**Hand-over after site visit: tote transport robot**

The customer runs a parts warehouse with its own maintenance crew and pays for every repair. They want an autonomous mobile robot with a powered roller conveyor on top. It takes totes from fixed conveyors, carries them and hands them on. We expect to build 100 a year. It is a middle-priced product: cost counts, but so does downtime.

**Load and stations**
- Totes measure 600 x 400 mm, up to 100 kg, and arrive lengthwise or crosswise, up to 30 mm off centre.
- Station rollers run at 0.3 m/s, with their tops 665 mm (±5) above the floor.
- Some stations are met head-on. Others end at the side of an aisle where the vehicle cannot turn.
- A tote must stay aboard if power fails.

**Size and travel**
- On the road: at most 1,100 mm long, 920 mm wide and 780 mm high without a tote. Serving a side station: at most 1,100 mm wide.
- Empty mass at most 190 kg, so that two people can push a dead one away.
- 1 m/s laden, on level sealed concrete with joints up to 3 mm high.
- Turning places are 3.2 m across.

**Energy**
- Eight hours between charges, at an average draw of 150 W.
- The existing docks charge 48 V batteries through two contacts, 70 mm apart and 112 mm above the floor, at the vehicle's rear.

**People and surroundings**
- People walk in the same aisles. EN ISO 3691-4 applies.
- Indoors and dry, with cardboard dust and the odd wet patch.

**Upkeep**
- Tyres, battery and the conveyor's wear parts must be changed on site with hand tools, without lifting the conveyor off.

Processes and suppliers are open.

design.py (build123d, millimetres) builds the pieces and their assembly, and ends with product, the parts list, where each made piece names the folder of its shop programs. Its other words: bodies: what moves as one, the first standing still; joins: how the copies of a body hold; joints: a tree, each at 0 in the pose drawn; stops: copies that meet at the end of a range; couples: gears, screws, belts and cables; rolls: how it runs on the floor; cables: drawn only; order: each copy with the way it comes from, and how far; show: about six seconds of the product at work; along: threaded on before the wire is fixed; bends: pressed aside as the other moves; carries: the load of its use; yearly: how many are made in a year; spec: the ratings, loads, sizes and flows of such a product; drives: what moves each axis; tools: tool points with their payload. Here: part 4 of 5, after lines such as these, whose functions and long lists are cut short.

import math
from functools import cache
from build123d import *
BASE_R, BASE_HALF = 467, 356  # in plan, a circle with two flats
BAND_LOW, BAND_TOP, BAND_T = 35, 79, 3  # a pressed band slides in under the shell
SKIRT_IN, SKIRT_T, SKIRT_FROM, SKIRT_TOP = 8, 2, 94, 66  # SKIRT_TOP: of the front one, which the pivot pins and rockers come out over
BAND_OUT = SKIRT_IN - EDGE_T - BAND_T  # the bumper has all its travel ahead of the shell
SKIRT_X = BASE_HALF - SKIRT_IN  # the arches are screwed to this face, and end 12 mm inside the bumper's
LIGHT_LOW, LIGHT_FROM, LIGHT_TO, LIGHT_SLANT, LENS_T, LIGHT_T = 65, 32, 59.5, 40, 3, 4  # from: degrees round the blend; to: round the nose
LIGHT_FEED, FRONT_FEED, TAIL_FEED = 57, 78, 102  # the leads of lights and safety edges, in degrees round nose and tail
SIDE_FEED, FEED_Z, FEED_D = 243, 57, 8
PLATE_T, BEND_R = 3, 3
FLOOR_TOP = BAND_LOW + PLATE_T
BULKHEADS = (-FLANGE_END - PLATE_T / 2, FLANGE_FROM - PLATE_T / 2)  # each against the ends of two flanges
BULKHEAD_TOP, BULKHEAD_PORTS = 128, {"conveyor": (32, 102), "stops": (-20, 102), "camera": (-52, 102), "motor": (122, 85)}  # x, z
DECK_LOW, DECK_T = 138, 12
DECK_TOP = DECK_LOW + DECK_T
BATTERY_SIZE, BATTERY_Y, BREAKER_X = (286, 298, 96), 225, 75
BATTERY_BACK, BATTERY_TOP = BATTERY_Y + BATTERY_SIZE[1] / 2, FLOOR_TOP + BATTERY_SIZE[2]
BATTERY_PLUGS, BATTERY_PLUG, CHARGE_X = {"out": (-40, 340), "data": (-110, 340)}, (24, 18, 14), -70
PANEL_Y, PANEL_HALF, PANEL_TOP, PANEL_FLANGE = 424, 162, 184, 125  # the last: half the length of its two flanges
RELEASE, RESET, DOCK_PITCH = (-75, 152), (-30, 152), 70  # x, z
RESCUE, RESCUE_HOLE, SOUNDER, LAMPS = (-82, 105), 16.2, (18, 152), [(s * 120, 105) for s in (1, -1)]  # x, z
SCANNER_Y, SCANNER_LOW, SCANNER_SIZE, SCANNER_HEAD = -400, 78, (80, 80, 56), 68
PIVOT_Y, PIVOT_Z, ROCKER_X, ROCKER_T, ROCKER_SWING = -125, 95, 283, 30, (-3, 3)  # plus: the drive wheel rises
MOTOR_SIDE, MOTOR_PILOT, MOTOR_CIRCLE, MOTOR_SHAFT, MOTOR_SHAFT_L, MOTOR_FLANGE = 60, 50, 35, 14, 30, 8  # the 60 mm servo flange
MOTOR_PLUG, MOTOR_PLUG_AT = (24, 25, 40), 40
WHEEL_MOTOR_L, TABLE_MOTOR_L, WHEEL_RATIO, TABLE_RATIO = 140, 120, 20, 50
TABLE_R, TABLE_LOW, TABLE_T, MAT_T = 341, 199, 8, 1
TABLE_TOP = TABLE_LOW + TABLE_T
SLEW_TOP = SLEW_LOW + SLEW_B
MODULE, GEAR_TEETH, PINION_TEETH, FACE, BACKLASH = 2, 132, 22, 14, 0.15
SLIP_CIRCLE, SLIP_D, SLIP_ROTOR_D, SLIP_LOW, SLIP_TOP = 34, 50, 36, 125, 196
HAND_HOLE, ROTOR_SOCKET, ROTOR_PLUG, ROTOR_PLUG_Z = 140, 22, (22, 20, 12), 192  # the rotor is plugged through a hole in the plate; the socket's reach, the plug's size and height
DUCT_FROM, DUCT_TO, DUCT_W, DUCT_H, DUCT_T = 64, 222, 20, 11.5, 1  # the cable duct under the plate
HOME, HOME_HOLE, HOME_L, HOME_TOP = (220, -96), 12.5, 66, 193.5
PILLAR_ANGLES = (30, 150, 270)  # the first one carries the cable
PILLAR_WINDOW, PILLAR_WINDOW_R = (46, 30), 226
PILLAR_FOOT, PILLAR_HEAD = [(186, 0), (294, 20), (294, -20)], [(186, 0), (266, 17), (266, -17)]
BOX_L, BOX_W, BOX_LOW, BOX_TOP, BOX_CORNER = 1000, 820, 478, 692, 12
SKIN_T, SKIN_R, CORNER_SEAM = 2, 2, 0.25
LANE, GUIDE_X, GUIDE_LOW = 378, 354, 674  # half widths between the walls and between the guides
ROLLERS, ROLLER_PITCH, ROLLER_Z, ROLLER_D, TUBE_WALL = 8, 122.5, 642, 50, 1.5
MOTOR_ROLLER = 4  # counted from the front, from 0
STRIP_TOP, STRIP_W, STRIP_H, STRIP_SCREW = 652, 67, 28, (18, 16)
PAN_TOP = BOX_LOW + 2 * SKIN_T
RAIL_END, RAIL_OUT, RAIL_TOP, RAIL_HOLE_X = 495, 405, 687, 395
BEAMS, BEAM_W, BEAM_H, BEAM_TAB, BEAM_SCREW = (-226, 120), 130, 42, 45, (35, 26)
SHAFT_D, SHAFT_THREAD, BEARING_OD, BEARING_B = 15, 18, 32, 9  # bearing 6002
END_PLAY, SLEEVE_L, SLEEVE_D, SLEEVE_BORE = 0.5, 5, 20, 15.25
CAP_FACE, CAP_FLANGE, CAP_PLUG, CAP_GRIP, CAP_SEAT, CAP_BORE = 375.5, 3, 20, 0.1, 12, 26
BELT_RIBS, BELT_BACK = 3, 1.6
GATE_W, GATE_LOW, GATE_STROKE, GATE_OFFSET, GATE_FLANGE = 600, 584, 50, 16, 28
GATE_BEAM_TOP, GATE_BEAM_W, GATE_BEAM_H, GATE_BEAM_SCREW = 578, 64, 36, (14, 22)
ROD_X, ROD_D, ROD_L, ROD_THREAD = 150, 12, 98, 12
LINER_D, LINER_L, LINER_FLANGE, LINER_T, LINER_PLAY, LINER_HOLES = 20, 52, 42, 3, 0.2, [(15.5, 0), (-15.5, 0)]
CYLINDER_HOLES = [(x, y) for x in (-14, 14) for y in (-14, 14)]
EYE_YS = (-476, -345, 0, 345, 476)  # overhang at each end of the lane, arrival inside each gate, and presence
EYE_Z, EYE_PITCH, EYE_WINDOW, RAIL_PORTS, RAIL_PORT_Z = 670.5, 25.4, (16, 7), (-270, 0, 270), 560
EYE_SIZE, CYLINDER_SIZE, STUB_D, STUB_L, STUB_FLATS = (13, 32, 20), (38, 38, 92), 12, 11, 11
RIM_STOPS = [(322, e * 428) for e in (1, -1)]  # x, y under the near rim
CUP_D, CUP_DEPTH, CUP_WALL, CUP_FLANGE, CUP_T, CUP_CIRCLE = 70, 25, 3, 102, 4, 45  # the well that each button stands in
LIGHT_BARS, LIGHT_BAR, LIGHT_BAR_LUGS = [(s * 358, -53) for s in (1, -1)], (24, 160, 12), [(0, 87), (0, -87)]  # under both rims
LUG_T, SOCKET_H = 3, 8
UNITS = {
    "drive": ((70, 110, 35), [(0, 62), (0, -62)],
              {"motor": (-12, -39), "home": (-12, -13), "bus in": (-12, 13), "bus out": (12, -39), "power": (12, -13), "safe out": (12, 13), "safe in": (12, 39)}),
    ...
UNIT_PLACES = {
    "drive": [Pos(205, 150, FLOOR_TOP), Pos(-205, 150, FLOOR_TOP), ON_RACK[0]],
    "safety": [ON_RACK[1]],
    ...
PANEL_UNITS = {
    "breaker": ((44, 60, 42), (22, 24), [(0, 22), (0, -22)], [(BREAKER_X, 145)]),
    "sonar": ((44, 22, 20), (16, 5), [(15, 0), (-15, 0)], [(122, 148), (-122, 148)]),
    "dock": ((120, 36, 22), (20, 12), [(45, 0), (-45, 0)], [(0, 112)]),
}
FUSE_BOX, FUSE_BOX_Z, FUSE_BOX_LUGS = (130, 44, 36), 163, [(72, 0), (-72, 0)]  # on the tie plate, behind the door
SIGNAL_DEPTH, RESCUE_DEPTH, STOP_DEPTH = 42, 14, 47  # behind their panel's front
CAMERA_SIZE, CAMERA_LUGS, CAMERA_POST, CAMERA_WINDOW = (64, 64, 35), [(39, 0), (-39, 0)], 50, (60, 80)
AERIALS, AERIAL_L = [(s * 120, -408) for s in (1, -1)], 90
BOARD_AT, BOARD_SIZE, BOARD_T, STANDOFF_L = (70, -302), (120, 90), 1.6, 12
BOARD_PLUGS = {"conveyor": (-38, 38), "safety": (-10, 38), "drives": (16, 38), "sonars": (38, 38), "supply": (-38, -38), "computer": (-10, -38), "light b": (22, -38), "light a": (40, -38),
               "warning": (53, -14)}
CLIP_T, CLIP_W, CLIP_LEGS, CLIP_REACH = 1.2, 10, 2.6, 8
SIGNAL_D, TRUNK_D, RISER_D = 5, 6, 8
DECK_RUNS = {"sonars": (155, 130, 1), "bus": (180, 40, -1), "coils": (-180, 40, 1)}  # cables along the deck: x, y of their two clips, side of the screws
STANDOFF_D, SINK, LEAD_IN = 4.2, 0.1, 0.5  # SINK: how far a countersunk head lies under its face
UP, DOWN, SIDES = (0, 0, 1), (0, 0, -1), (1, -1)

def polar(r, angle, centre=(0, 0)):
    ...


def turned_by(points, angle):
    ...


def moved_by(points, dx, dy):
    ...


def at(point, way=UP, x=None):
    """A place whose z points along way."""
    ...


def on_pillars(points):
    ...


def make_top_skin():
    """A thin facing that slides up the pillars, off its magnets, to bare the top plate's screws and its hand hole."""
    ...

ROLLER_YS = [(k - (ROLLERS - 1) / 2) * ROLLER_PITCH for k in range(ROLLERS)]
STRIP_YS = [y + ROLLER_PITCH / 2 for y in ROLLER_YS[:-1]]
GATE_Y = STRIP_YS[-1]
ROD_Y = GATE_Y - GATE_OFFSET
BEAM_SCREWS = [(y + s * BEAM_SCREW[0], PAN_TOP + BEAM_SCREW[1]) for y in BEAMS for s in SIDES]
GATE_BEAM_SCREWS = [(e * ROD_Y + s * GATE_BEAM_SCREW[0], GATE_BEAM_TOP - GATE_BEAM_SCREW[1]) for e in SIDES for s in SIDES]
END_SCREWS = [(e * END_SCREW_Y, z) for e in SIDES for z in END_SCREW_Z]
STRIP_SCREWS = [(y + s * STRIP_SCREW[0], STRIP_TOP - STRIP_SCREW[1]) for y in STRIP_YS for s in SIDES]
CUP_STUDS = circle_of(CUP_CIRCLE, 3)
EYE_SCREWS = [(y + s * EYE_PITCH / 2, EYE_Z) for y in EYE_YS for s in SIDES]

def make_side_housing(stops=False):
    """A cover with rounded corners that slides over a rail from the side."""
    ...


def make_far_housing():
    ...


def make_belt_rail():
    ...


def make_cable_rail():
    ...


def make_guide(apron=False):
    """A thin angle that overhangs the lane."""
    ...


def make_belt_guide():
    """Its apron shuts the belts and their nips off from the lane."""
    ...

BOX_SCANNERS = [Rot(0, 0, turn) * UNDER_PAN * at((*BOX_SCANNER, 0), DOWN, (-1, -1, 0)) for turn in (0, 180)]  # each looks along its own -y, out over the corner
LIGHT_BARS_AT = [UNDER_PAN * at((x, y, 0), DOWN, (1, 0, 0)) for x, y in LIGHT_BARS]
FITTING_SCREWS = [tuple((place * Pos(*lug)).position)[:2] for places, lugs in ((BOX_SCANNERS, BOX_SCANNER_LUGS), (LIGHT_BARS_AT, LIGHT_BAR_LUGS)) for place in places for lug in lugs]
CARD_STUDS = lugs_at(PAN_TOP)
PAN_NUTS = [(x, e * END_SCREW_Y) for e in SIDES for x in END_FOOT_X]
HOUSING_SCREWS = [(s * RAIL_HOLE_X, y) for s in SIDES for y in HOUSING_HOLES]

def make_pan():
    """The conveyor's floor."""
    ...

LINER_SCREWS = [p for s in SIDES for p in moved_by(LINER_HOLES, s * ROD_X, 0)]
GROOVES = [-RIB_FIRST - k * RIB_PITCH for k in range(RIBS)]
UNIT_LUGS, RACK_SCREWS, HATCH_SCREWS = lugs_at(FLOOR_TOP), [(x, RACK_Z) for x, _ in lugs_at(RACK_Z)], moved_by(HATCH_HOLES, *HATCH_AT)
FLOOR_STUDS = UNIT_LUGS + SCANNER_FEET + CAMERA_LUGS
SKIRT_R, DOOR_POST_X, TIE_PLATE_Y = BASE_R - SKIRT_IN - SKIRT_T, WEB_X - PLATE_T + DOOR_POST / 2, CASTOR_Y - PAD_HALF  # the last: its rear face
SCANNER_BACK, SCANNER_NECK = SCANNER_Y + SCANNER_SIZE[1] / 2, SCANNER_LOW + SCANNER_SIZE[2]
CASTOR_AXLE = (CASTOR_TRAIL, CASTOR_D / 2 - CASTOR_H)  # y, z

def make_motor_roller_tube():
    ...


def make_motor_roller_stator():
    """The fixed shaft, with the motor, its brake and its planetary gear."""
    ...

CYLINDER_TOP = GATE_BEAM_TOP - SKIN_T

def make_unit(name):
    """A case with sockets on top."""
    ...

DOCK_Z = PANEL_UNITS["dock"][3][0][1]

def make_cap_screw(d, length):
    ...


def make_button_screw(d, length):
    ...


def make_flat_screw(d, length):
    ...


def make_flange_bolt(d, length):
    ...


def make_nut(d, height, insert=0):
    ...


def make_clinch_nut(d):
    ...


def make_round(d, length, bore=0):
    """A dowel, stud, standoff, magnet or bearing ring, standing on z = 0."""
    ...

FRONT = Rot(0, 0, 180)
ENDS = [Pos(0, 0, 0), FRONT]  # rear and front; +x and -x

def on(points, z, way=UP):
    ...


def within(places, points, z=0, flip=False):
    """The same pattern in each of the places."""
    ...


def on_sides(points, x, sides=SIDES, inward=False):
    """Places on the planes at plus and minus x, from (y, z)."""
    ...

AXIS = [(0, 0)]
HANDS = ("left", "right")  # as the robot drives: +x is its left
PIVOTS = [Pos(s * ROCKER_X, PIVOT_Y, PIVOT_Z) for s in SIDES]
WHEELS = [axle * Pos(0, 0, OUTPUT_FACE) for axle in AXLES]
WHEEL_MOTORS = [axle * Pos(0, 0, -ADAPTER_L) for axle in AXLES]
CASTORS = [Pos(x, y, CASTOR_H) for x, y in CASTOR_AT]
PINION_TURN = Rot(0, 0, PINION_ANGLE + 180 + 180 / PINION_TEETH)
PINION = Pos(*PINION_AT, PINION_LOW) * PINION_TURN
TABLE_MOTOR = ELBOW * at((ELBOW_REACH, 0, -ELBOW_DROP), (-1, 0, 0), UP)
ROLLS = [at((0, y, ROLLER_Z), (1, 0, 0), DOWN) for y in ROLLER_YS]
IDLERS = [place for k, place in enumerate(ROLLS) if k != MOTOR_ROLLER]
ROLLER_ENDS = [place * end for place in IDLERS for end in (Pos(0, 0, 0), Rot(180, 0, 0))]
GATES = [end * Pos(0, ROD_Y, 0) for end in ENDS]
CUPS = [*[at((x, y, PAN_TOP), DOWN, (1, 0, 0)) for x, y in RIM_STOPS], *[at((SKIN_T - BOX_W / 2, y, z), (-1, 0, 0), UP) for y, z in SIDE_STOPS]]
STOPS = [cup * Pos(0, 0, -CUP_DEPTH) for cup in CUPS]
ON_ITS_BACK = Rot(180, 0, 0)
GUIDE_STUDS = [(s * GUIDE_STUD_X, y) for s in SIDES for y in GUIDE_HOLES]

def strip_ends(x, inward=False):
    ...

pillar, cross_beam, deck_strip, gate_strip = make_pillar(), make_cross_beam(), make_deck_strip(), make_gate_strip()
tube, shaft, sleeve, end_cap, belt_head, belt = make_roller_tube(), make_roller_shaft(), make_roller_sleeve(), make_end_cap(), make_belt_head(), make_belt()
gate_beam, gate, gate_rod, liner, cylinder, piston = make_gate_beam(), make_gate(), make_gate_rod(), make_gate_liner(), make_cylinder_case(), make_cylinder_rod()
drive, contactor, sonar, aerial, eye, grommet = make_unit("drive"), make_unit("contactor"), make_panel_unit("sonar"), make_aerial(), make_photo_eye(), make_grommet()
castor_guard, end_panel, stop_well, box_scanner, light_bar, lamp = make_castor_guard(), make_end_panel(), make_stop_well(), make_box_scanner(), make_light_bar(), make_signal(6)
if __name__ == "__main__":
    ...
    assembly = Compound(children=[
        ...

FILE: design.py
        Pos(0, 0, TABLE_TOP) * make_top_skin(),  # Top skin-1
        *[Location((0, 0, TABLE_TOP), (0, 0, angle)) * pillar for angle in PILLAR_ANGLES],  # Pillar
        *[place * make_flat_screw(8, 20) for place in on(on_pillars(PILLAR_FOOT), TABLE_LOW + SINK, DOWN)],  # Pillar foot screw
        *[place * make_cap_screw(8, 20) for place in on(on_pillars(PILLAR_HEAD), PAN_TOP + PLATE_T)],  # Pillar head screw

        Pos(0, 0, PAN_TOP - SKIN_T) * make_pan(),  # Pan-1
        *[place * make_clinch_nut(5) for place in on(PAN_NUTS, PAN_TOP)],  # Pan nut
        *[place * make_round(4, 12) for place in on(CARD_STUDS, PAN_TOP - SKIN_T) + on(GUIDE_STUDS, RAIL_TOP + SKIN_T, DOWN)],  # Stud
        *[place * make_nut(4, 3.2, 1.8) for place in on(CARD_STUDS, PAN_TOP + LUG_T) + on(GUIDE_STUDS, RAIL_TOP - PLATE_T, DOWN)],  # Stud nut
        UNIT_PLACES["card"][0] * make_unit("card"),  # Conveyor card-1
        UNIT_PLACES["junction"][0] * make_unit("junction"),  # Safety junction-1
        *[place * box_scanner for place in BOX_SCANNERS],  # Box scanner
        *[place * light_bar for place in LIGHT_BARS_AT],  # Light bar
        *[place * make_clinch_nut(4) for place in on(FITTING_SCREWS, PAN_TOP)],  # Fitting nut
        *[place * make_button_screw(4, 8) for place in on(FITTING_SCREWS, PAN_TOP - SKIN_T - LUG_T, DOWN)],  # Fitting screw
        *[Pos(0, y, PAN_TOP) * cross_beam for y in BEAMS],  # Cross beam
        *[place * make_clinch_nut(6) for place in on_sides(BEAM_SCREWS, LANE - PLATE_T, inward=True)],  # Beam nut
        *[place * make_button_screw(6, 12) for place in on_sides(BEAM_SCREWS, LANE + PLATE_T)],  # Beam screw
        Pos(0, 0, 0) * make_belt_rail(),  # Belt rail-1
        FRONT * make_cable_rail(),  # Cable rail-1
        *[place * make_clinch_nut(5) for place in on(HOUSING_SCREWS, PAN_TOP + PLATE_T)],  # Rail nut
        *[Pos(-LANE - PLATE_T, y, EYE_Z) * eye for y in EYE_YS],  # Photo eye
        *[place * make_cap_screw(3, 16) for place in on_sides(EYE_SCREWS, LANE + PLATE_T + EYE_SIZE[0], [-1])],  # Eye screw
        *[place * Pos(0, 0, GATE_BEAM_TOP) * ON_ITS_BACK * gate_beam for place in GATES],  # Gate beam
        *[place * make_clinch_nut(5) for place in on_sides(GATE_BEAM_SCREWS, LANE - SKIN_T, inward=True)],  # Gate beam nut
        *[place * make_clinch_nut(4) for place in within(GATES, LINER_SCREWS, CYLINDER_TOP, flip=True)],  # Liner nut
        *[place * liner for place in within(GATES, [(s * ROD_X, 0) for s in SIDES], GATE_BEAM_TOP)],  # Gate liner
        *[place * make_button_screw(4, 8) for place in within(GATES, LINER_SCREWS, GATE_BEAM_TOP + LINER_T)],  # Liner screw
        *[place * cylinder for place in within(GATES, AXIS, CYLINDER_TOP)],  # Gate cylinder
        *[place * piston for place in within(GATES, AXIS, CYLINDER_TOP)],  # Gate cylinder rod
        *[place * make_button_screw(4, 8) for place in within(GATES, CYLINDER_HOLES, GATE_BEAM_TOP)],  # Cylinder screw
        *[place * Pos(0, 0, GATE_LOW) * gate for place in GATES],  # Gate
        *[place * gate_rod for place in within(GATES, [(s * ROD_X, 0) for s in SIDES], GATE_LOW)],  # Gate rod
        *[place * make_button_screw(6, 12) for place in within(GATES, [(s * ROD_X, 0) for s in (1, -1, 0)], GATE_LOW + PLATE_T)],  # Gate screw
        *[place * tube for place in IDLERS],  # Roller tube
        *[place * Pos(0, 0, CAP_FACE) * belt_head for place in ROLLER_ENDS[::2]],  # Belt head
        *[place * Pos(0, 0, CAP_FACE) * end_cap for place in ROLLER_ENDS[1::2]],  # End cap
        *[place * Pos(0, 0, CAP_FACE - CAP_SEAT) * make_round(BEARING_OD, BEARING_B, 21) for place in ROLLER_ENDS],  # Roller bearing outer ring
        *[place * Pos(0, 0, CAP_FACE - CAP_SEAT) * make_round(20.4, BEARING_B, SHAFT_D) for place in ROLLER_ENDS],  # Roller bearing inner ring
        *[place * shaft for place in IDLERS],  # Roller shaft
        *[place * Pos(0, 0, LANE - SLEEVE_L) * sleeve for place in ROLLER_ENDS],  # Roller sleeve
        ROLLS[MOTOR_ROLLER] * Pos(0, 0, CAP_FACE) * make_motor_roller_tube(),  # Motor roller tube-1
        ROLLS[MOTOR_ROLLER] * make_motor_roller_stator(),  # Motor roller stator-1
        ROLLS[MOTOR_ROLLER] * at((0, 0, -LANE - PLATE_T), DOWN) * make_nut(STUB_D, 6),  # Motor roller nut-1
        *[place * make_flange_bolt(8, 16) for place in within(ROLLS, AXIS, LANE + PLATE_T) + within(IDLERS, AXIS, -LANE - PLATE_T, flip=True)],  # Roller screw
        *[place * Pos(0, 0, CAP_FACE + GROOVES[k % 2 * (BELT_RIBS + 1)]) * belt for k, place in enumerate(ROLLS[:-1])],  # Belt
        *[Pos(0, y, STRIP_TOP) * ON_ITS_BACK * deck_strip for y in STRIP_YS[1:-1]],  # Deck strip
        *[Pos(0, e * GATE_Y, STRIP_TOP) * ON_ITS_BACK * gate_strip for e in SIDES],  # Gate strip
        *[place * make_clinch_nut(5) for place in strip_ends(LANE - SKIN_T, inward=True)],  # Strip nut
        *[place * make_button_screw(5, 10) for place in strip_ends(LANE + PLATE_T)],  # Strip screw
        *[end * end_panel for end in ENDS],  # End panel
        *[place * stop_well for place in CUPS],  # Stop well
        *[place * make_round(4, 12) for place in within(CUPS, CUP_STUDS, SKIN_T, flip=True)],  # Well stud
        *[place * make_nut(4, 3.2, 1.8) for place in within(CUPS, CUP_STUDS, -CUP_T, flip=True)],  # Well nut
        *[place * make_clinch_nut(5) for place in on_sides(END_SCREWS, LANE - SKIN_T, inward=True)],  # End nut
        *[place * make_button_screw(5, 10) for place in on_sides(GATE_BEAM_SCREWS + END_SCREWS, LANE + PLATE_T)],  # Rail screw
        Pos(0, 0, 0) * make_belt_guide(),  # Belt guide-1
        FRONT * make_guide(),  # Guide-1
        Pos(0, 0, 0) * make_side_housing(),  # Side housing-1
        FRONT * make_far_housing(),  # Far housing-1
        *[place * make_button_screw(5, 10) for place in on(HOUSING_SCREWS + PAN_NUTS, BOX_LOW, DOWN)],  # Housing screw
    ])


# ======== Cables

def cable(d, *corners, body="base", first=None, finish="black rubber"):
    """Runs straight between the corners and rounds each with three diameters' radius; first: the body that its first end is on."""
    corners = [Vector(p) for p in corners]
    ways = [(b - a).normalized() for a, b in zip(corners, corners[1:])]
    points = [(corners[0], ways[0])]
    for corner, before, after in zip(corners[1:], ways, ways[1:]):
        back = 3.1 * d * math.tan(math.radians(before.get_angle(after)) / 2)
        points += [(corner - before * back, before), (corner + after * back, after)]
    points.append((corners[-1], ways[-1]))
    points = [p for p, last in zip(points, [None, *points]) if not last or (p[0] - last[0]).length > 0.3]
    return {"d": d, "finish": finish, "through": [[first if first and k == 0 else body, [round(v, 2) for v in p], [round(v, 4) for v in way]] for k, (p, way) in enumerate(points)]}


def up_from(start, z, *places):
    """Corners that rise from start to the height z, and run through the places (x, y)."""
    return [start, *[(p[0], p[1], z) for p in (start, *places)]]


def over(start, z, *places):
    """The same, dropping to the last point."""
    return [*up_from(start, z, *places), places[-1]]


def socket(name, key, k=0):
    size, _, sockets = UNITS[name]
    return tuple((UNIT_PLACES[name][k] * Pos(*sockets[key], size[2] + SOCKET_H)).position)


def plug(key):
    return (*moved_by([BOARD_PLUGS[key]], *BOARD_AT)[0], BAND_LOW + STANDOFF_L + BOARD_T + 8)


def motor_plug(place, back=0):
    return tuple((place * Pos(0, (MOTOR_SIDE + MOTOR_PLUG[1]) / 2, -MOTOR_PLUG_AT - back)).position + (0, 0, MOTOR_PLUG[0] / 2))


def down_to(end, z):
    return [(end[0], end[1], z), end]


def ahead(start, y, *places):
    """Corners that leave a socket on the unit plate forward, with room for its plug, and run level through the places (x, y)."""
    return [start, *[(p[0], p[1], start[2]) for p in ((start[0], y), *places)]]


def eye_cable(k):
    """Down the outside of the rail, in through the nearest grommet, and across to the card."""
    x, y, z, inner = -LANE - PLATE_T - 9, EYE_YS[k], RAIL_PORT_Z - 2.5, k % 2
    lane = min(RAIL_PORTS, key=lambda port: abs(port - y)) + math.copysign(3.5, y) * (1 if inner else -1)
    outside = [(x - 13 + 6 * inner, along, 616 - 7 * inner) for along in (y, lane) if y]
    return cable(4, (x, y, EYE_Z - EYE_SIZE[2] / 2), *outside, (x - 8, lane, z), (-320 + 30 * inner, lane, z), *down_to(socket("card", f"eye {k + 1}"), z + 10 * inner), body="turntable")


def feed(angle, reach, inset=SKIRT_IN, z=FEED_Z):
    """Corners from the back of a strip inward."""
    return [(*polar(r, angle), z) for r in (BASE_R - inset, BASE_R - inset - reach)]


def on_stop(k, x, y, z=-STOP_DEPTH + 8):
    """A point at the contacts of a stop button."""
    return tuple((STOPS[k] * Pos(x, y, z)).position)


def from_scanner(k):
    """Corners from the back of a box scanner."""
    return [tuple((BOX_SCANNERS[k] * Pos(25, SCANNER_SIZE[1] / 2 + y, z)).position) for y, z in ((0, -44), (12, -44), (40, -53))]


def fuse_way(side, out, high):
    """A socket in one end of the fuse box: the row near the lid (out) or near the plate, high or low."""
    return side * (FUSE_BOX[0] / 2 + SOCKET_H), TIE_PLATE_Y + FUSE_BOX[2] / 2 + (8 if out else -8), FUSE_BOX_Z + (10 if high else -10)


def from_fuses(way, *places):
    """Corners that leave the fuse box sideways, run level through the places, and drop to the last."""
    x, y, z = way
    return [way, (places[0][0], y, z), *[(p[0], p[1], z) for p in places], places[-1]]


def on_battery(key, side):
    x, y = BATTERY_PLUGS[key]
    return x + side * BATTERY_PLUG[0] / 2, y, PLUG_Z


def riser(d, off, top):
    """Corners from the slip ring's plug, through the duct and up the pillar; off: sideways from the duct's middle."""
    rotor, pillar = turned_by([(ROTOR_SOCKET + ROTOR_PLUG[0], off), (PILLAR_WINDOW_R, off)], PILLAR_ANGLES[0])
    z = TABLE_LOW - DUCT_H + DUCT_T + d / 2 + 0.2
    return [(*rotor, z), (*pillar, z), (*pillar, top)]


BREAKER_BACK, FUSE_LID = PANEL_Y - SKIN_T - PANEL_UNITS["breaker"][0][2], TIE_PLATE_Y + FUSE_BOX[2]
SONAR_BACK, (SONAR_X, SONAR_Z) = PANEL_Y - SKIN_T - PANEL_UNITS["sonar"][0][2], PANEL_UNITS["sonar"][3][0]
DOCK_BACK, CHARGE_Y, RELEASE_BACK = PANEL_Y - PANEL_UNITS["dock"][1][1], BATTERY_BACK + BATTERY_PLUG[2] / 2, PANEL_Y - 45
SONAR_TOP, UNDER_DECK = SONAR_Z + PANEL_UNITS["sonar"][0][1] / 2, DECK_LOW - 7
ON_DECK, MOTOR_ROLLER_Y = DECK_TOP + CLIP_T + SIGNAL_D / 2, ROLLER_YS[MOTOR_ROLLER]
SONAR_RUN, BUS_RUN, COIL_RUN = [run[0] for run in DECK_RUNS.values()]
PORTS = {name: [(x, BULKHEADS[0] + y, z) for y in (-18, 13)] for name, (x, z) in BULKHEAD_PORTS.items()}  # corners ahead of each grommet and behind it
LIGHT_BACK, LIGHT_Z, SIGNAL_BACK = BAND_OUT + LENS_T + LIGHT_T, LIGHT_LOW + 7, PANEL_Y - SIGNAL_DEPTH + 6
PLUG_Z, RED, YELLOW = BATTERY_TOP + BATTERY_PLUG[2] / 2, "red rubber", "yellow rubber"

CABLES = [  # the clips near the turntable's gears are drawn; the harness's other ties, and 400 mm of spare length in each lead to the door, are not
    # 48 V
    cable(10, on_battery("out", 1), (BREAKER_X - 12, BATTERY_PLUGS["out"][1], PLUG_Z), (BREAKER_X - 12, BREAKER_BACK, PLUG_Z), finish=RED),
    cable(8, (CHARGE_X + BATTERY_PLUG[0] / 2, CHARGE_Y, DOCK_Z), (0, CHARGE_Y, DOCK_Z), (0, DOCK_BACK, DOCK_Z), finish=RED),
    cable(10, (BREAKER_X + 12, BREAKER_BACK, 165), (BREAKER_X + 12, 340, 165), (10, 340, 165), (10, FUSE_LID, 165), finish=RED),
    cable(10, *from_fuses(fuse_way(1, True, True), socket("contactor", "a")), finish=RED),
    cable(10, *over(socket("contactor", "b"), 134, socket("contactor", "a", 1)), finish=RED),
    cable(10, *from_fuses(fuse_way(1, True, False), (287, 235), socket("contactor", "b", 1)), finish=RED),
    cable(8, *from_fuses(fuse_way(1, False, True), socket("drive", "power")), finish=RED),
    cable(8, *from_fuses(fuse_way(-1, False, True), socket("drive", "power", 1)), finish=RED),
    cable(7, *from_fuses(fuse_way(1, False, False), (242, 100))[:-1], (242, 0, 168), (242, -200, 168), *ahead(socket("drive", "power", 2), -300, (242, -300))[::-1], finish=RED),
    cable(7, *from_fuses(fuse_way(-1, True, False), socket("converter", "in")), finish=RED),
    # Motors, each with its brake and encoder
    *[cable(8, *over(motor_plug(WHEEL_MOTORS[k]), 130, socket("drive", "motor", k)), first=f"{hand} rocker", finish="orange rubber") for k, hand in enumerate(HANDS)],
    cable(8, *ahead(socket("drive", "motor", 2), -300), (122, -300, 85), (122, -150, 85), (122, -74, 110), *down_to(motor_plug(TABLE_MOTOR), 110), finish="orange rubber"),
    cable(4, *up_from((*HOME, HOME_TOP - HOME_L), 108, (HOME[0], -150)), (HOME[0], -240, 146), (HOME[0], -309, 146), *ahead(socket("drive", "home", 2), -309)[::-1]),
    # 24 V and signals in the base
    cable(7, *up_from(socket("converter", "out"), 178, (-242, 40), (-242, -200)), (-242, -316, 148), (-5, -316, 148), *down_to(plug("supply"), 98)),
    cable(8, *up_from(plug("conveyor"), 102), PORTS["conveyor"][1], (32, -135, UNDER_DECK), (0, -70, UNDER_DECK), (0, -SLIP_D / 2, UNDER_DECK)),
    cable(7, *up_from(plug("safety"), 84), *ahead(socket("safety", "supply"), -314, (20, -314))[::-1]),
    cable(5, *up_from(plug("drives"), 90, (70, -296)), *ahead(socket("drive", "bus in", 2), -296)[::-1]),
    cable(SIGNAL_D, *ahead(socket("drive", "bus out", 2), -291, (BUS_RUN, -291), (BUS_RUN, -130)), (BUS_RUN, -90, ON_DECK), (BUS_RUN, 75, ON_DECK), *down_to(socket("drive", "bus in"), 160)),
    cable(5, *over(socket("drive", "bus out"), 166, (204, 150), (204, 215), (-217, 215), socket("drive", "bus in", 1))),
    cable(4, on_battery("data", -1), *[(x, y, PLUG_Z) for x, y in ((-222, BATTERY_PLUGS["data"][1]), (-222, 245), (-205, 215), (-205, 135))], *down_to(socket("drive", "bus out", 1), PLUG_Z)),
    cable(6, *up_from(plug("computer"), 76), (45, -316, 112), *down_to(socket("computer", "board"), 112)),
    cable(5, (-20, -CAMERA_SIZE[1] / 2 - SOCKET_H, 112), (-20, -58, 112), (-52, -85, 112), (-52, -145, 112), *PORTS["camera"][::-1], *down_to(socket("computer", "camera"), 108)),
    cable(SIGNAL_D, *up_from(plug("sonars"), 100), (168, -255, ON_DECK - 6), (168, -200, ON_DECK), (SONAR_RUN, -170, ON_DECK), (SONAR_RUN, 185, ON_DECK),
          (SONAR_X, 225, 192), (SONAR_X, 305, 192), (SONAR_X, 365, SONAR_Z), (SONAR_X, SONAR_BACK, SONAR_Z)),
    cable(SIGNAL_D, *over((SONAR_X, SONAR_BACK + 10, SONAR_TOP), 179, (-SONAR_X, SONAR_BACK + 10, SONAR_TOP))),
    cable(3, *feed(-LIGHT_FEED, 44, LIGHT_BACK, LIGHT_Z), (170, -388, LIGHT_Z), (125, -365, LIGHT_Z), *down_to(plug("light a"), LIGHT_Z)),
    cable(3, *feed(180 + LIGHT_FEED, 44, LIGHT_BACK, LIGHT_Z), (-170, -388, LIGHT_Z), (-110, -350, LIGHT_Z), (70, -350, LIGHT_Z), *down_to(plug("light b"), LIGHT_Z)),
    cable(5, (-SCANNER_SIZE[0] / 2, -385, 118), (-74, -385, 118), *down_to(socket("computer", "scanner"), 118)),
    *[cable(3, *up_from(socket("computer", key), 108, *lane), (x, y + 32, FLOOR_TOP + 8), (x, y + 10, FLOOR_TOP + 8))
      for key, lane, (x, y) in zip(("aerial a", "aerial b"), ([(-80, -350), (120, -350)], [(-120, -358)]), AERIALS)],
    # Sounder and rear lamps
    cable(4, *up_from(plug("warning"), 182, (252, -316), (252, 60)), (234, 110, 178), (234, 250, 178), (234, 290, 184), (234, 350, 178), (LAMPS[0][0] + 45, SIGNAL_BACK, LAMPS[0][1]), (LAMPS[0][0] + 11, SIGNAL_BACK, LAMPS[0][1])),
    cable(4, *over((LAMPS[0][0], SIGNAL_BACK, LAMPS[0][1] - 11), 56, (LAMPS[1][0], SIGNAL_BACK, LAMPS[1][1] - 11))),
    cable(4, (LAMPS[0][0] - 11, SIGNAL_BACK, LAMPS[0][1]), (SOUNDER[0], SIGNAL_BACK, LAMPS[0][1]), (SOUNDER[0], SIGNAL_BACK, SOUNDER[1] - 11)),
    # Brake release from outside
    cable(4, (RESCUE[0], PANEL_Y - RESCUE_DEPTH, RESCUE[1]), (RESCUE[0], PANEL_Y - 29, RESCUE[1]), (RELEASE[0] + 10, PANEL_Y - 29, RELEASE[1] - 14.9)),
    *[cable(4, *up_from(motor_plug(WHEEL_MOTORS[k], 13), 119, *across), *onward, (x, 200, 134), (x, 352 + 6 * k, 142), (RELEASE[0] + 10 - 12 * k, 352 + 6 * k, 142),
            (RELEASE[0] + 10 - 12 * k, RELEASE_BACK, 142), first=f"{HANDS[k]} rocker")
      for k, (x, across, onward) in enumerate(((-234, [(130, 52), (-150, 52)], [(-180, 75, 110), (-234, 75, 110)]), (-241, [(-186, 65)], [(-241, 75, 119)])))],
    # The safety controller's inputs
    cable(5, (-28, SCANNER_BACK, 127), (-28, -342, 127), *ahead(socket("safety", "scanner"), -320)[::-1], finish=YELLOW),
    cable(3, *feed(180 + FRONT_FEED, 47), *ahead(socket("safety", "front edge"), -365, polar(BASE_R - SKIRT_IN - 47, 180 + FRONT_FEED))[::-1], finish=YELLOW),
    cable(3, *ahead(socket("safety", "rear edges"), -304, (-226, -304), (-226, 150), (25 - SKIRT_X, SIDE_FEED - 1.7)), (25 - SKIRT_X, SIDE_FEED - 1.7, FEED_Z),
          (-SKIRT_X, SIDE_FEED - 1.7, FEED_Z), finish=YELLOW),
    cable(3, (-SKIRT_X, SIDE_FEED + 1.7, FEED_Z), *over((30 - SKIRT_X, SIDE_FEED + 1.7, FEED_Z), 163, (SKIRT_X - 30, SIDE_FEED + 1.7, FEED_Z)), (SKIRT_X, SIDE_FEED + 1.7, FEED_Z), finish=YELLOW),
    cable(5, *ahead(socket("safety", "panel"), -322, (-120, -322)), (-234, -322, 178), (-234, 315, 178), (RELEASE[0] - 10, 335, 165), (RELEASE[0] - 10, RELEASE_BACK, 162), finish=YELLOW),
    cable(4, (RESET[0] - 19, PANEL_Y - 40, RELEASE[1] + 10), (RELEASE[0] + 20, PANEL_Y - 40, RELEASE[1] + 10), finish=YELLOW),
    cable(3, *feed(TAIL_FEED, 50), (*feed(TAIL_FEED, 50)[1][:2], 75), (RELEASE[0] - 22, PANEL_Y - 30, RESCUE[1]), (RELEASE[0] - 14, PANEL_Y - 35, RELEASE[1] - 14.9), finish=YELLOW),
    cable(TRUNK_D, *ahead(socket("safety", "stops"), -314), (-20, -304, 102), PORTS["stops"][1], (-20, -135, UNDER_DECK), (*polar(90, 240), UNDER_DECK), (*polar(SLIP_D / 2, 240), UNDER_DECK), finish=YELLOW),
    # Its outputs
    cable(SIGNAL_D, *ahead(socket("safety", "coils"), -311, (-135, -311)), (COIL_RUN, -311, 158), (COIL_RUN, -120, 158), (COIL_RUN, -80, ON_DECK), (COIL_RUN, 60, ON_DECK), (-172, 130, 166), (-140, 246, 184), (305, 246, 184),
          *down_to(socket("contactor", "coil"), 184), finish=YELLOW),
    cable(4, *over(socket("contactor", "link"), 116, socket("contactor", "link", 1)), finish=YELLOW),
    cable(4, *up_from(socket("contactor", "coil", 1), 192, (255, 150), (255, 260)), (255, 335, 190), (45, 335, 180), (45, FUSE_LID, 180), finish=YELLOW),
    cable(5, *ahead(socket("safety", "wheel drives"), -316.5, (-120, -316.5)), (-210, -316.5, 176), (-210, 100, 176), (-210, 160, 156), *down_to(socket("drive", "safe in", 1), 156), finish=YELLOW),
    cable(5, *up_from(socket("drive", "safe out", 1), 126, (-165, 190), (-165, 210)), (-150, 236, 148), (217, 236, 148), *down_to(socket("drive", "safe in"), 148), finish=YELLOW),
    cable(5, *ahead(socket("safety", "table drive"), -311), *ahead(socket("drive", "safe in", 2), -311)[::-1], finish=YELLOW),
    # On the turntable
    cable(RISER_D, *riser(RISER_D, 3.1, 565), *down_to(socket("card", "supply"), 565), body="turntable"),
    cable(5, *up_from(socket("card", "roller"), RAIL_PORT_Z + 3.5, (-280, 1.5), (-RAIL_OUT, 1.5)), (-RAIL_OUT, MOTOR_ROLLER_Y, ROLLER_Z), (-LANE - STUB_L, MOTOR_ROLLER_Y, ROLLER_Z), body="turntable"),
    *[eye_cable(k) for k in range(len(EYE_YS))],
    *[cable(5, (0, e * (ROD_Y - CYLINDER_SIZE[1] / 2), 538), (0, e * 200, 538), *down_to(socket("card", key), 550), body="turntable") for e, key in ((-1, "gate a"), (1, "gate b"))],
    *[cable(4, *over((x, y, PAN_TOP - SKIN_T + SOCKET_H), 538, (x / 4, y - 60), socket("card", key)), body="turntable") for (x, y), key in zip(LIGHT_BARS, ("light a", "light b"))],
    cable(TRUNK_D, *riser(TRUNK_D, -4.1, 556), *down_to(socket("junction", "trunk"), 556), body="turntable", finish=YELLOW),
    cable(5, *from_scanner(0), (190, -250, 552), *down_to(socket("junction", "scanner a"), 552), body="turntable", finish=YELLOW),
    cable(5, *from_scanner(1), (-150, 260, 530), (20, 45, 530), *down_to(socket("junction", "scanner b"), 552), body="turntable", finish=YELLOW),
    cable(5, *up_from(socket("junction", "stops"), 552), (260, 290, 533), (260, RIM_STOPS[0][1] - 10, 533), on_stop(0, -9.85, 10, -26), body="turntable", finish=YELLOW),
    *[cable(5, on_stop(k, -9.85, -10 * e), on_stop(k + 2, -4, 13 * e, -STOP_DEPTH), body="turntable", finish=YELLOW) for k, e in enumerate(SIDES)],
    cable(5, *over(on_stop(2, 9.85, 0), 595, on_stop(3, 9.85, 0)), body="turntable", finish=YELLOW),
]


# ======== Order of assembly

PLUS_X, MINUS_X, PLUS_Y, MINUS_Y = (1, 0, 0), (-1, 0, 0), (0, 1, 0), (0, -1, 0)


def copies(name, *numbers):
    """Names of copies: number 1, the one given, or those from the first number to the second."""
    first, last = (numbers or (1,))[0], (numbers or (1,))[-1]
    return [f"{name}-{k}" for k in range(first, last + 1)]


def run(name, count, k):
    """The k-th run of count copies, counted from 0."""
    return copies(name, k * count + 1, (k + 1) * count)


def put(names, way=None, travel=30):
    return {"put": [names] if isinstance(names, str) else names, **({"from": list(way), "travel": travel} if way else {})}


def steered(names, *moves):
    """The moves lead from its place outward."""
    return {"put": names, "path": [list(move) for move in moves]}


def group(name, way, travel, *steps):
    return [{"group": name, "steps": list(steps)}, put(f"@{name}", way, travel)]


def named(steps):
    """All copies that the steps put in."""
    return [n for step in steps for n in (named(step["steps"]) if "group" in step else step["put"]) if n[0] != "@"]


def castor_steps(k):
    return [put([f"Castor {part}-{k + 1}" for part in ("plate", "fork", "wheel")], DOWN, 110),
            *[steered(run("Castor screw", 2, 2 * k + m), (0, 0, -26), (6 * s, 0, 0), (0, 0, -80)) for m, s in enumerate((-1, 1))], put(run("Castor nut", 4, k), UP, 40)]


def stop_steps(k, outside, inside):
    n = k + 1
    return [put(run("Well stud", 3, k), outside),
            *group(f"stop well {n}", inside, 50, put(f"Stop well-{n}"), put([f"Emergency stop body-{n}", f"Emergency stop head-{n}"], outside),
                   put(f"Emergency stop nut-{n}", inside), put(f"Emergency stop contacts-{n}", inside)),
            put(run("Well nut", 3, k), inside, 50)]


def rocker_steps(k):
    n, out, inward = k + 1, (SIDES[k], 0, 0), (-SIDES[k], 0, 0)
    return [put(f"Rocker-{n}"), put(f"Pivot bush-{2 * k + 1}", PLUS_X), put(f"Pivot bush-{2 * k + 2}", MINUS_X),
            put([f"Wheel reducer {part}-{n}" for part in ("housing", "input", "output")], inward, 90), put(run("Reducer screw", 8, k), inward, 60),
            put([f"Wheel motor-{n}", f"Wheel motor rotor-{n}"], inward, 50), put(run("Motor screw", 4, k), inward, 160),
            put(f"Castor pad-{n}", DOWN), put(run("Pad screw", 2, k), DOWN), *castor_steps(k)]


def wheel_steps(k):
    n, out = k + 1, (SIDES[k], 0, 0)
    return [*group(f"wheel {n}", out, 70, put(f"Wheel hub-{n}"), {**put(f"Tyre-{n}"), "in_place": "poured"}, put(run("Hub magnet", 3, k), out)),
            put(run("Hub screw", 6, k), out, 50), put(f"Wheel disc-{n}", out)]


def gate_steps(k):
    n = k + 1
    return group(f"gate {n}", UP, 220, put(f"Gate beam-{n}"), put(run("Gate beam nut", 2, k), MINUS_X), put(run("Gate beam nut", 2, k + 2), PLUS_X),
                 put(run("Liner nut", 4, k), DOWN, 45), put(run("Gate liner", 2, k), UP, 60), put(run("Liner screw", 4, k), UP),
                 put([f"Gate cylinder-{n}", f"Gate cylinder rod-{n}"], DOWN, 60), put(run("Cylinder screw", 4, k), UP),
                 *group(f"gate blade {n}", UP, 120, put(f"Gate-{n}"), put(run("Gate rod", 2, k), DOWN), put(run("Gate screw", 3, k)[:2], UP, 80)),
                 put(f"Gate screw-{3 * n}", UP, 80))


def idler_steps(k):
    n, near, far = k + 1, 2 * k + 1, 2 * k + 2
    bearing = lambda m: [f"Roller bearing outer ring-{m}", f"Roller bearing inner ring-{m}"]
    return [put(f"Roller tube-{n}"), put(f"Belt head-{n}", PLUS_X), put(f"End cap-{n}", MINUS_X),
            put(bearing(near), PLUS_X), put(bearing(far), MINUS_X), put(f"Roller shaft-{n}", PLUS_X, 2 * LANE + 10),
            put(f"Roller sleeve-{near}", PLUS_X), put(f"Roller sleeve-{far}", MINUS_X), put(f"Roller screw-{ROLLERS + n}", MINUS_X)]


def roller_steps(k):
    """A roller takes the next belt over its head, is hooked into the last one's, and is pressed down its slots; then its screws are tightened."""
    steps = [put(["Motor roller tube-1", "Motor roller stator-1"])] if k == MOTOR_ROLLER else idler_steps(k - (k > MOTOR_ROLLER))
    belt = [put(f"Belt-{k + 1}", PLUS_X, 60)] if k < ROLLERS - 1 else []
    return group(f"roller {k + 1}", UP, 90, *steps, put(f"Roller screw-{k + 1}", PLUS_X), *belt)


def panel_steps(k):
    return group(f"end panel {k + 1}", (0, SIDES[k], 0), 110, put(f"End panel-{k + 1}"), put(run("End nut", 2, k), MINUS_X), put(run("End nut", 2, k + 2), PLUS_X))


STRIPS, STRIP_ENDS = ["Gate strip-2", *copies("Deck strip", 1, 5), "Gate strip-1"], len(STRIP_SCREWS)  # from the front


def strip_steps(k):
    return group(f"strip {k + 1}", UP, 90, put(STRIPS[k]), put(run("Strip nut", 2, k), MINUS_X), put(run("Strip nut", 2, k + len(STRIPS)), PLUS_X))


GUIDES = ["Belt guide-1", "Guide-1"]

CHASSIS_STEPS = [
    put("Floor-1"), put(copies("Standoff", 1, 4) + copies("Floor stud", 1, len(FLOOR_STUDS)), DOWN), put(copies("Hatch nut", 1, 4), UP),
    *[s for k in (0, 1) for s in group(f"web {k + 1}", UP, 20, put(f"Web-{k + 1}"), put(run("Deck nut", 4, k), DOWN, 110))],
    put(copies("Bulkhead", 1, 2), UP, 120), put(copies("Castor bridge", 1, 2), UP, 120), put(["Tie plate-1", "Unit plate-1"], UP, 120), put(["Skirt-1", *copies("Rear skirt", 1, 2)], UP, 160),
    put(copies("Splash plate", 1, 2) + copies("Castor guard", 1, 4) + copies("Door post", 1, 2), UP, 160), put(copies("Battery nut", 1, 2), DOWN), put(copies("Grommet", 1, 4), PLUS_Y, 50),
    *[step for k, s in enumerate(SIDES) for step in [*group(f"arch {k + 1}", (s, 0, 0), 30, put(f"Arch-{k + 1}"), put(run("Arch insert", 2, k), (-s, 0, 0))),
                                                     put(run("Arch screw", 2, k), (-s, 0, 0))]],
    put(["Front safety edge-1", *copies("Rear safety edge", 1, 2)], DOWN, 60), put(["Front band-1", *copies("Rear band", 1, 2)], DOWN, 60),
    *[step for side, angle in (("Right", 228), ("Left", 312))
      for step in group(f"{side.lower()} light", (*polar(1, angle), 0), 30, put(f"{side} lens-1"), put(f"{side} light strip-1", (*polar(-1, angle), 0)))],
    *castor_steps(2), *castor_steps(3),
]
ELECTRIC_STEPS = [
    *[steered([f"Servo drive-{k + 1}"], (0, 0, 10), (12 * s, 0, 0), (0, 0, 120)) for k, s in enumerate(SIDES)],
    put([*copies("Contactor", 1, 2), "Converter-1", "Computer-1", *copies("Camera post", 1, 2)], UP, 120), put("Floor camera-1", UP, 120), put(copies("Unit screw", 1, 2), UP, 120),
    put("Fuse box-1", PLUS_Y), put(copies("Unit screw", 3, 4), PLUS_Y),
    put(copies("Unit nut", 1, len(UNIT_LUGS)), UP, 120), put("Power board-1", UP, 120), put(copies("Board screw", 1, 4), UP, 120),
    steered(["Servo drive-3", "Safety controller-1"], (0, -10, 0), (0, 0, 120)), put(copies("Unit plate screw", 1, 4), MINUS_Y, 80),
    put("Scanner bracket-1", UP, 120), put(copies("Foot nut", 1, 2), UP, 120), put("Safety scanner-1", UP, 120), put(copies("Scanner screw", 1, 2), PLUS_Y),
    put([*copies("Shell post", 1, 6), *copies("Fascia post", 1, 2), *copies("Aerial", 1, 2)], UP, 170), put(copies("Floor screw", 1, 10), DOWN),
]
DOOR_STEPS = [
    *group("door", PLUS_Y, 110, put("Service panel-1"), put("Tail skirt-1", PLUS_Y), put("Tail safety edge-1", PLUS_Y), put("Tail band-1", PLUS_Y),
           put(["Main breaker-1", *copies("Sonar", 1, 2)], MINUS_Y, 40), put(copies("Panel screw", 1, 6), PLUS_Y), put("Dock contacts-1", PLUS_Y, 60), put(copies("Panel screw", 7, 8), MINUS_Y),
           put(["Reset button barrel-1", "Reset button cap-1"], PLUS_Y), put("Reset button nut-1", MINUS_Y), put("Reset button contacts-1", MINUS_Y),
           put(["Brake release head-1", "Brake release lock-1"], PLUS_Y), put("Brake release nut-1", MINUS_Y), put("Brake release contacts-1", MINUS_Y),
           put("Rescue socket-1", MINUS_Y), put("Rescue socket nut-1", PLUS_Y),
           put(["Sounder-1", *copies("Warning lamp", 1, 2)], PLUS_Y, 60), put(["Sounder nut-1", *copies("Warning lamp nut", 1, 2)], MINUS_Y, 50)),
    put(copies("Door screw", 1, 4), PLUS_Y, 60),
]
DECK_STEPS = group(
    "deck", UP, 220, put("Deck-1"), *[s for k in (0, 1) for s in group(f"fork {k + 1}", DOWN, 30, put(f"Pivot bracket-{k + 1}"), put(run("Bracket dowel", 2, k), UP))],
    put(copies("Bracket screw", 1, 8), UP), put(copies("Buffer", 1, 4), DOWN, 70),
    put([f"Table reducer {part}-1" for part in ("housing", "input", "output")], DOWN, 70), put(copies("Table reducer screw", 1, 4), UP, 50),
    put("Gear guard-1", UP, 60), put(copies("Guard screw", 1, 4), UP, 50), put(copies("Deck clip", 1, 6), UP), put(copies("Clip screw", 1, 6), UP),
    put("Pinion key-1", tuple((PINION_TURN * Pos(1, 0, 0)).position), 20), put("Pinion-1", UP, 50), put("Pinion set screw-1", tuple((PINION_TURN * Pos(1, 0, 0)).position), 20),
    put("Bearing seat-1", UP, 50),
    *group("slewing ring", UP, 60, put("Ring gear-1"), put(copies("Dowel", 1, 2), UP), put(["Slewing bearing outer ring-1", "Slewing bearing inner ring-1"], DOWN),
           put(copies("Outer ring screw", 1, 12), DOWN, 50)),
    put(copies("Inner ring screw", 1, 12), DOWN, 130), put(["Table motor-1", "Table motor rotor-1"], PLUS_X, 40), put(run("Motor screw", 4, 2), PLUS_X, 140),
    put(["Slip ring stator-1", "Slip ring rotor-1"], UP, 120), put(copies("Slip ring screw", 1, 4), UP, 70), put("Driver arm-1", UP), put(copies("Arm screw", 1, 2), UP),
    put("Home sensor-1", UP, 70), put("Sensor nut-1", UP, 70), put("Sensor nut-2", DOWN),
    *[s for k in (0, 1) for s in [*group(f"rocker {k + 1}", DOWN, 130, *rocker_steps(k)), put(f"Pivot pin-{k + 1}", (SIDES[k], 0, 0), 80), put(f"Pin set screw-{k + 1}", DOWN)]])
COVER_STEPS = [
    put("Fascia-1", UP, 130), put(copies("Visor post", 1, 2), UP, 80),
    *group("rear shell", UP, 140, put("Rear shell-1"), put(run("Cover magnet", 3, 0), UP)), *group("front shell", UP, 140, put("Front shell-1"), put(run("Cover magnet", 3, 1), UP)),
    put(copies("Shell screw", 1, 6), UP), put(copies("Top cover", 1, 2), UP),
]
TOP_STEPS = [  # the conveyor's two cables are laid up their pillar and under the duct on the bench, and their plug is mated through the hand hole
    *group("top plate", UP, 30, put("Top plate-1"), put("Home flag-1", DOWN), put(copies("Plate magnet", 1, 6), UP), put(copies("Pillar", 1, 3), UP), put(copies("Pillar foot screw", 1, 9), DOWN),
           put("Cable duct-1", DOWN), put(copies("Duct screw", 1, 4), DOWN), put("Plate seal-1", DOWN)),
    put(copies("Plate screw", 1, 6), UP), steered(["Slip ring plug-1"], (*polar(12, PILLAR_ANGLES[0]), 0), (0, 0, 60)), put("Top skin-1", UP, 290),
    *group("pan", UP, 30, put("Pan-1"), put(copies("Pan nut", 1, 4) + copies("Fitting nut", 1, 8), UP), put(copies("Stud", 1, 6), DOWN), *stop_steps(0, DOWN, UP), *stop_steps(1, DOWN, UP),
           put(["Conveyor card-1", "Safety junction-1"], UP), put(copies("Stud nut", 1, 6), UP, 40)),
    *[s for k in (0, 1) for s in group(f"cross beam {k + 1}", UP, 50, put(f"Cross beam-{k + 1}"), put(run("Beam nut", 2, k), MINUS_X), put(run("Beam nut", 2, k + 2), PLUS_X),
                                       *[put("Grommet-5", UP, 50)] * k)],
    put(copies("Pillar head screw", 1, 9), UP, 70), put(copies("Box scanner", 1, 2) + copies("Light bar", 1, 2), DOWN, 70), put(copies("Fitting screw", 1, 8), DOWN, 50),
    *group("cable rail", MINUS_X, 40, put("Cable rail-1"), put(run("Rail nut", 4, 1), UP), put(copies("Grommet", 6, 8), PLUS_X, 50),
           put(copies("Photo eye", 1, len(EYE_YS)), MINUS_X), put(copies("Eye screw", 1, len(EYE_SCREWS)), MINUS_X)),
    put(run("Beam screw", 4, 1), MINUS_X), *group("belt rail", PLUS_X, 40, put("Belt rail-1"), put(run("Rail nut", 4, 0), UP)), put(run("Beam screw", 4, 0), PLUS_X),
    *gate_steps(0), *gate_steps(1), put(copies("Rail screw", 1, 4), PLUS_X), put(copies("Rail screw", 9, 12), MINUS_X),
    *[s for k in range(len(STRIPS)) for s in strip_steps(k)], put(run("Strip screw", STRIP_ENDS, 0), PLUS_X), put(run("Strip screw", STRIP_ENDS, 1), MINUS_X),
    *[s for k in range(ROLLERS) for s in roller_steps(k)], put("Motor roller nut-1", MINUS_X),
    *panel_steps(0), *panel_steps(1), put(copies("Rail screw", 5, 8), PLUS_X, 40), put(copies("Rail screw", 13, 16), MINUS_X, 40),
    *[s for k in (0, 1) for s in group(f"guide {k + 1}", UP, 45, put(GUIDES[k]), put(copies("Stud", 7 + 4 * k, 10 + 4 * k), UP))],
    put(copies("Stud nut", 7, 14), DOWN, 215),
    put("Side housing-1", PLUS_X, 50), *group("far housing", MINUS_X, 90, put("Far housing-1"), *stop_steps(2, MINUS_X, PLUS_X), *stop_steps(3, MINUS_X, PLUS_X)),
    put(copies("Housing screw", 1, 12), DOWN),
]
ORDER = [  # the chassis is welded and coated before its grommets and the battery's nuts go in, and each cable is laid after the units that it joins
    *CHASSIS_STEPS, *ELECTRIC_STEPS, *DECK_STEPS, put(copies("Deck screw", 1, 8), UP, 70), put("Floor hatch-1", DOWN), put(copies("Hatch screw", 1, 4), DOWN),
    put("Battery-1", PLUS_Y, 420), put(copies("Battery screw", 1, 2), UP, 170),
    *wheel_steps(0), *wheel_steps(1), *COVER_STEPS, *DOOR_STEPS, *TOP_STEPS,
]


# ======== Bodies, joints and joins

ROLLER_HEADS = copies("Belt head", 1, ROLLERS - 1)
ROLLER_HEADS.insert(MOTOR_ROLLER, "Motor roller tube-1")
MOVING = {
    **{f"{hand} wheel": [*named(wheel_steps(k)), f"Wheel reducer output-{k + 1}"] for k, hand in enumerate(HANDS)},
    **{f"{hand} rotor": [f"Wheel motor rotor-{k + 1}", f"Wheel reducer input-{k + 1}"] for k, hand in enumerate(HANDS)},
    **{f"castor {part} {k}": [f"Castor {part}-{k}"] for part in ("fork", "wheel") for k in range(1, 5)},
    "pinion": ["Pinion-1", "Pinion key-1", "Pinion set screw-1", "Table reducer output-1"],
    "table rotor": ["Table motor rotor-1", "Table reducer input-1"],
    **{f"roller {k + 1 + (k >= MOTOR_ROLLER)}": [f"Roller tube-{k + 1}", f"Belt head-{k + 1}", f"End cap-{k + 1}", *run("Roller bearing outer ring", 2, k)] for k in range(ROLLERS - 1)},
    f"roller {MOTOR_ROLLER + 1}": ["Motor roller tube-1"],
    **{f"{end} gate": [f"Gate-{k + 1}", f"Gate cylinder rod-{k + 1}", *run("Gate rod", 2, k), *run("Gate screw", 3, k)] for k, end in enumerate(("rear", "front"))},
}
carried = lambda steps: [n for n in named(steps) if not any(n in body for body in MOVING.values())]
BODIES = {
    "base": ["Floor-1"],
    **{f"{hand} rocker": carried(rocker_steps(k)) for k, hand in enumerate(HANDS)},
    "turntable": [*carried(TOP_STEPS), "Ring gear-1", "Slewing bearing outer ring-1", "Slip ring rotor-1", "Driver arm-1",
                  *copies("Arm screw", 1, 2), *copies("Dowel", 1, 2), *copies("Outer ring screw", 1, 12)],
    **MOVING,
}


def hinge(name, on_body, point, axis, **more):
    return {"name": name, "type": "hinge", "on": on_body, "moves": name, "at": list(point), "axis": list(axis), **more}


JOINTS = [  # on a level floor the rockers stand at 0; a bump or a dip moves them
    # The stop and reset buttons, the key switch, the safety edges and the main switch move inside their units, and have no joints here
    *[hinge(f"{hand} rocker", "base", PIVOTS[k].position, PLUS_X, range=list(ROCKER_SWING)) for k, hand in enumerate(HANDS)],
    *[hinge(f"{hand} {part}", f"{hand} rocker", WHEELS[k].position, PLUS_X) for k, hand in enumerate(HANDS) for part in ("wheel", "rotor")],
    *[hinge(f"castor fork {k + 1}", f"{HANDS[k]} rocker" if k < 2 else "base", place.position, UP) for k, place in enumerate(CASTORS)],
    *[hinge(f"castor wheel {k + 1}", f"castor fork {k + 1}", place.position + (0, *CASTOR_AXLE), PLUS_X) for k, place in enumerate(CASTORS)],
    hinge("turntable", "base", (0, 0, SLEW_TOP), UP, range=[-180, 180]),
    hinge("pinion", "base", PINION.position, UP),
    hinge("table rotor", "base", TABLE_MOTOR.position, PLUS_X),
    *[hinge(f"roller {k + 1}", "turntable", place.position, PLUS_X) for k, place in enumerate(ROLLS)],
    *[{**hinge(f"{end} gate", "turntable", place.position + (0, 0, GATE_LOW), UP, range=[0, GATE_STROKE]), "type": "slide"} for end, place in zip(("rear", "front"), GATES)],
]
COUPLES = [
    *[{"follows": f"{hand} rotor", "drive": f"{hand} wheel", "ratio": WHEEL_RATIO, "between": [f"Wheel reducer input-{k + 1}", f"Wheel reducer output-{k + 1}"], "unit": True} for k, hand in enumerate(HANDS)],
    {"follows": "pinion", "drive": "turntable", "ratio": -GEAR_TEETH / PINION_TEETH, "between": ["Pinion-1", "Ring gear-1"]},
    {"follows": "table rotor", "drive": "pinion", "ratio": TABLE_RATIO, "between": ["Table reducer input-1", "Table reducer output-1"], "unit": True},
    *[{"follows": f"roller {k + 1}", "drive": f"roller {j + 1}", "between": [ROLLER_HEADS[k], ROLLER_HEADS[j]], "belt": f"Belt-{min(k, j) + 1}"}
      for k, j in [(k, k - 1) for k in range(MOTOR_ROLLER + 1, ROLLERS)] + [(k, k + 1) for k in reversed(range(MOTOR_ROLLER))]],
]


def joined(kind, names, *hosts):
    """Each copy is joined to a host; the copies share the hosts out in even runs."""
    return [[name, hosts[k * len(hosts) // len(names)], kind] for k, name in enumerate(names)]


EDGES = ["Front safety edge-1", *copies("Rear safety edge", 1, 2), "Tail safety edge-1"]
JOINS = [  # screws in tapped holes and clinch nuts, and the panel nuts of sensor and motor roller, get medium thread lock, which is not listed
    # The rollers' flange bolts go in dry: a shaft's end grips the rail harder than the thread drags, so the shaft needs no holding
    *joined("weld", ["Skirt-1", *[n for name in ("Rear skirt", "Web", "Bulkhead", "Castor bridge", "Splash plate", "Door post") for n in copies(name, 1, 2)]], "Floor-1"),
    *joined("weld", copies("Castor bridge", 1, 2) + copies("Web", 1, 2), "Tie plate-1"),
    *joined("weld", copies("Splash plate", 1, 2), *copies("Rear skirt", 1, 2)),
    *joined("weld", copies("Castor guard", 1, 4), "Floor-1"),
    *joined("weld", ["Tail skirt-1"], "Service panel-1"),
    *[j for part in (["Bulkhead-1"] * 2, ["Bulkhead-2"] * 2, ["Unit plate-1"] * 2, copies("Castor bridge", 1, 2), copies("Castor guard", 1, 4)) for j in joined("weld", part, "Web-1", "Web-2")],
    *joined("press", copies("Battery nut", 1, 2) + copies("Hatch nut", 1, 4) + copies("Standoff", 1, 4) + copies("Floor stud", 1, len(FLOOR_STUDS)), "Floor-1"),
    *joined("press", copies("Deck nut", 1, 8), "Web-1", "Web-2"),
    *joined("press", copies("Arch insert", 1, 4), "Arch-1", "Arch-2"),  # they are melted in with a hot tip
    *joined("glue", EDGES, "Skirt-1", *copies("Rear skirt", 1, 2), "Tail skirt-1"),
    *joined("glue", ["Front band-1", *copies("Rear band", 1, 2), "Tail band-1"], *EDGES),
    *joined("glue", ["Right light strip-1", "Left light strip-1"], "Right lens-1", "Left lens-1"),
    *joined("glue", ["Right lens-1", "Left lens-1"], "Front band-1"),
    *joined("glue", copies("Cover magnet", 1, 6), "Rear shell-1", "Front shell-1"),
    *joined("magnet", copies("Cover magnet", 1, 6), "Top cover-1", "Top cover-2"),  # covers and wheel discs are lifted at their notches, the top skin at its rim
    *joined("overmould", copies("Tyre", 1, 2), "Wheel hub-1", "Wheel hub-2"),
    *joined("glue", copies("Hub magnet", 1, 6), "Wheel hub-1", "Wheel hub-2"),
    *joined("magnet", copies("Hub magnet", 1, 6), "Wheel disc-1", "Wheel disc-2"),
    *joined("press", copies("Pivot bush", 1, 4), "Rocker-1", "Rocker-2"),
    *joined("snap", copies("Grommet", 1, 8), *["Bulkhead-1"] * 4, "Cross beam-2", *["Cable rail-1"] * 3),
    *joined("press", copies("Dowel", 1, 2), "Ring gear-1"),
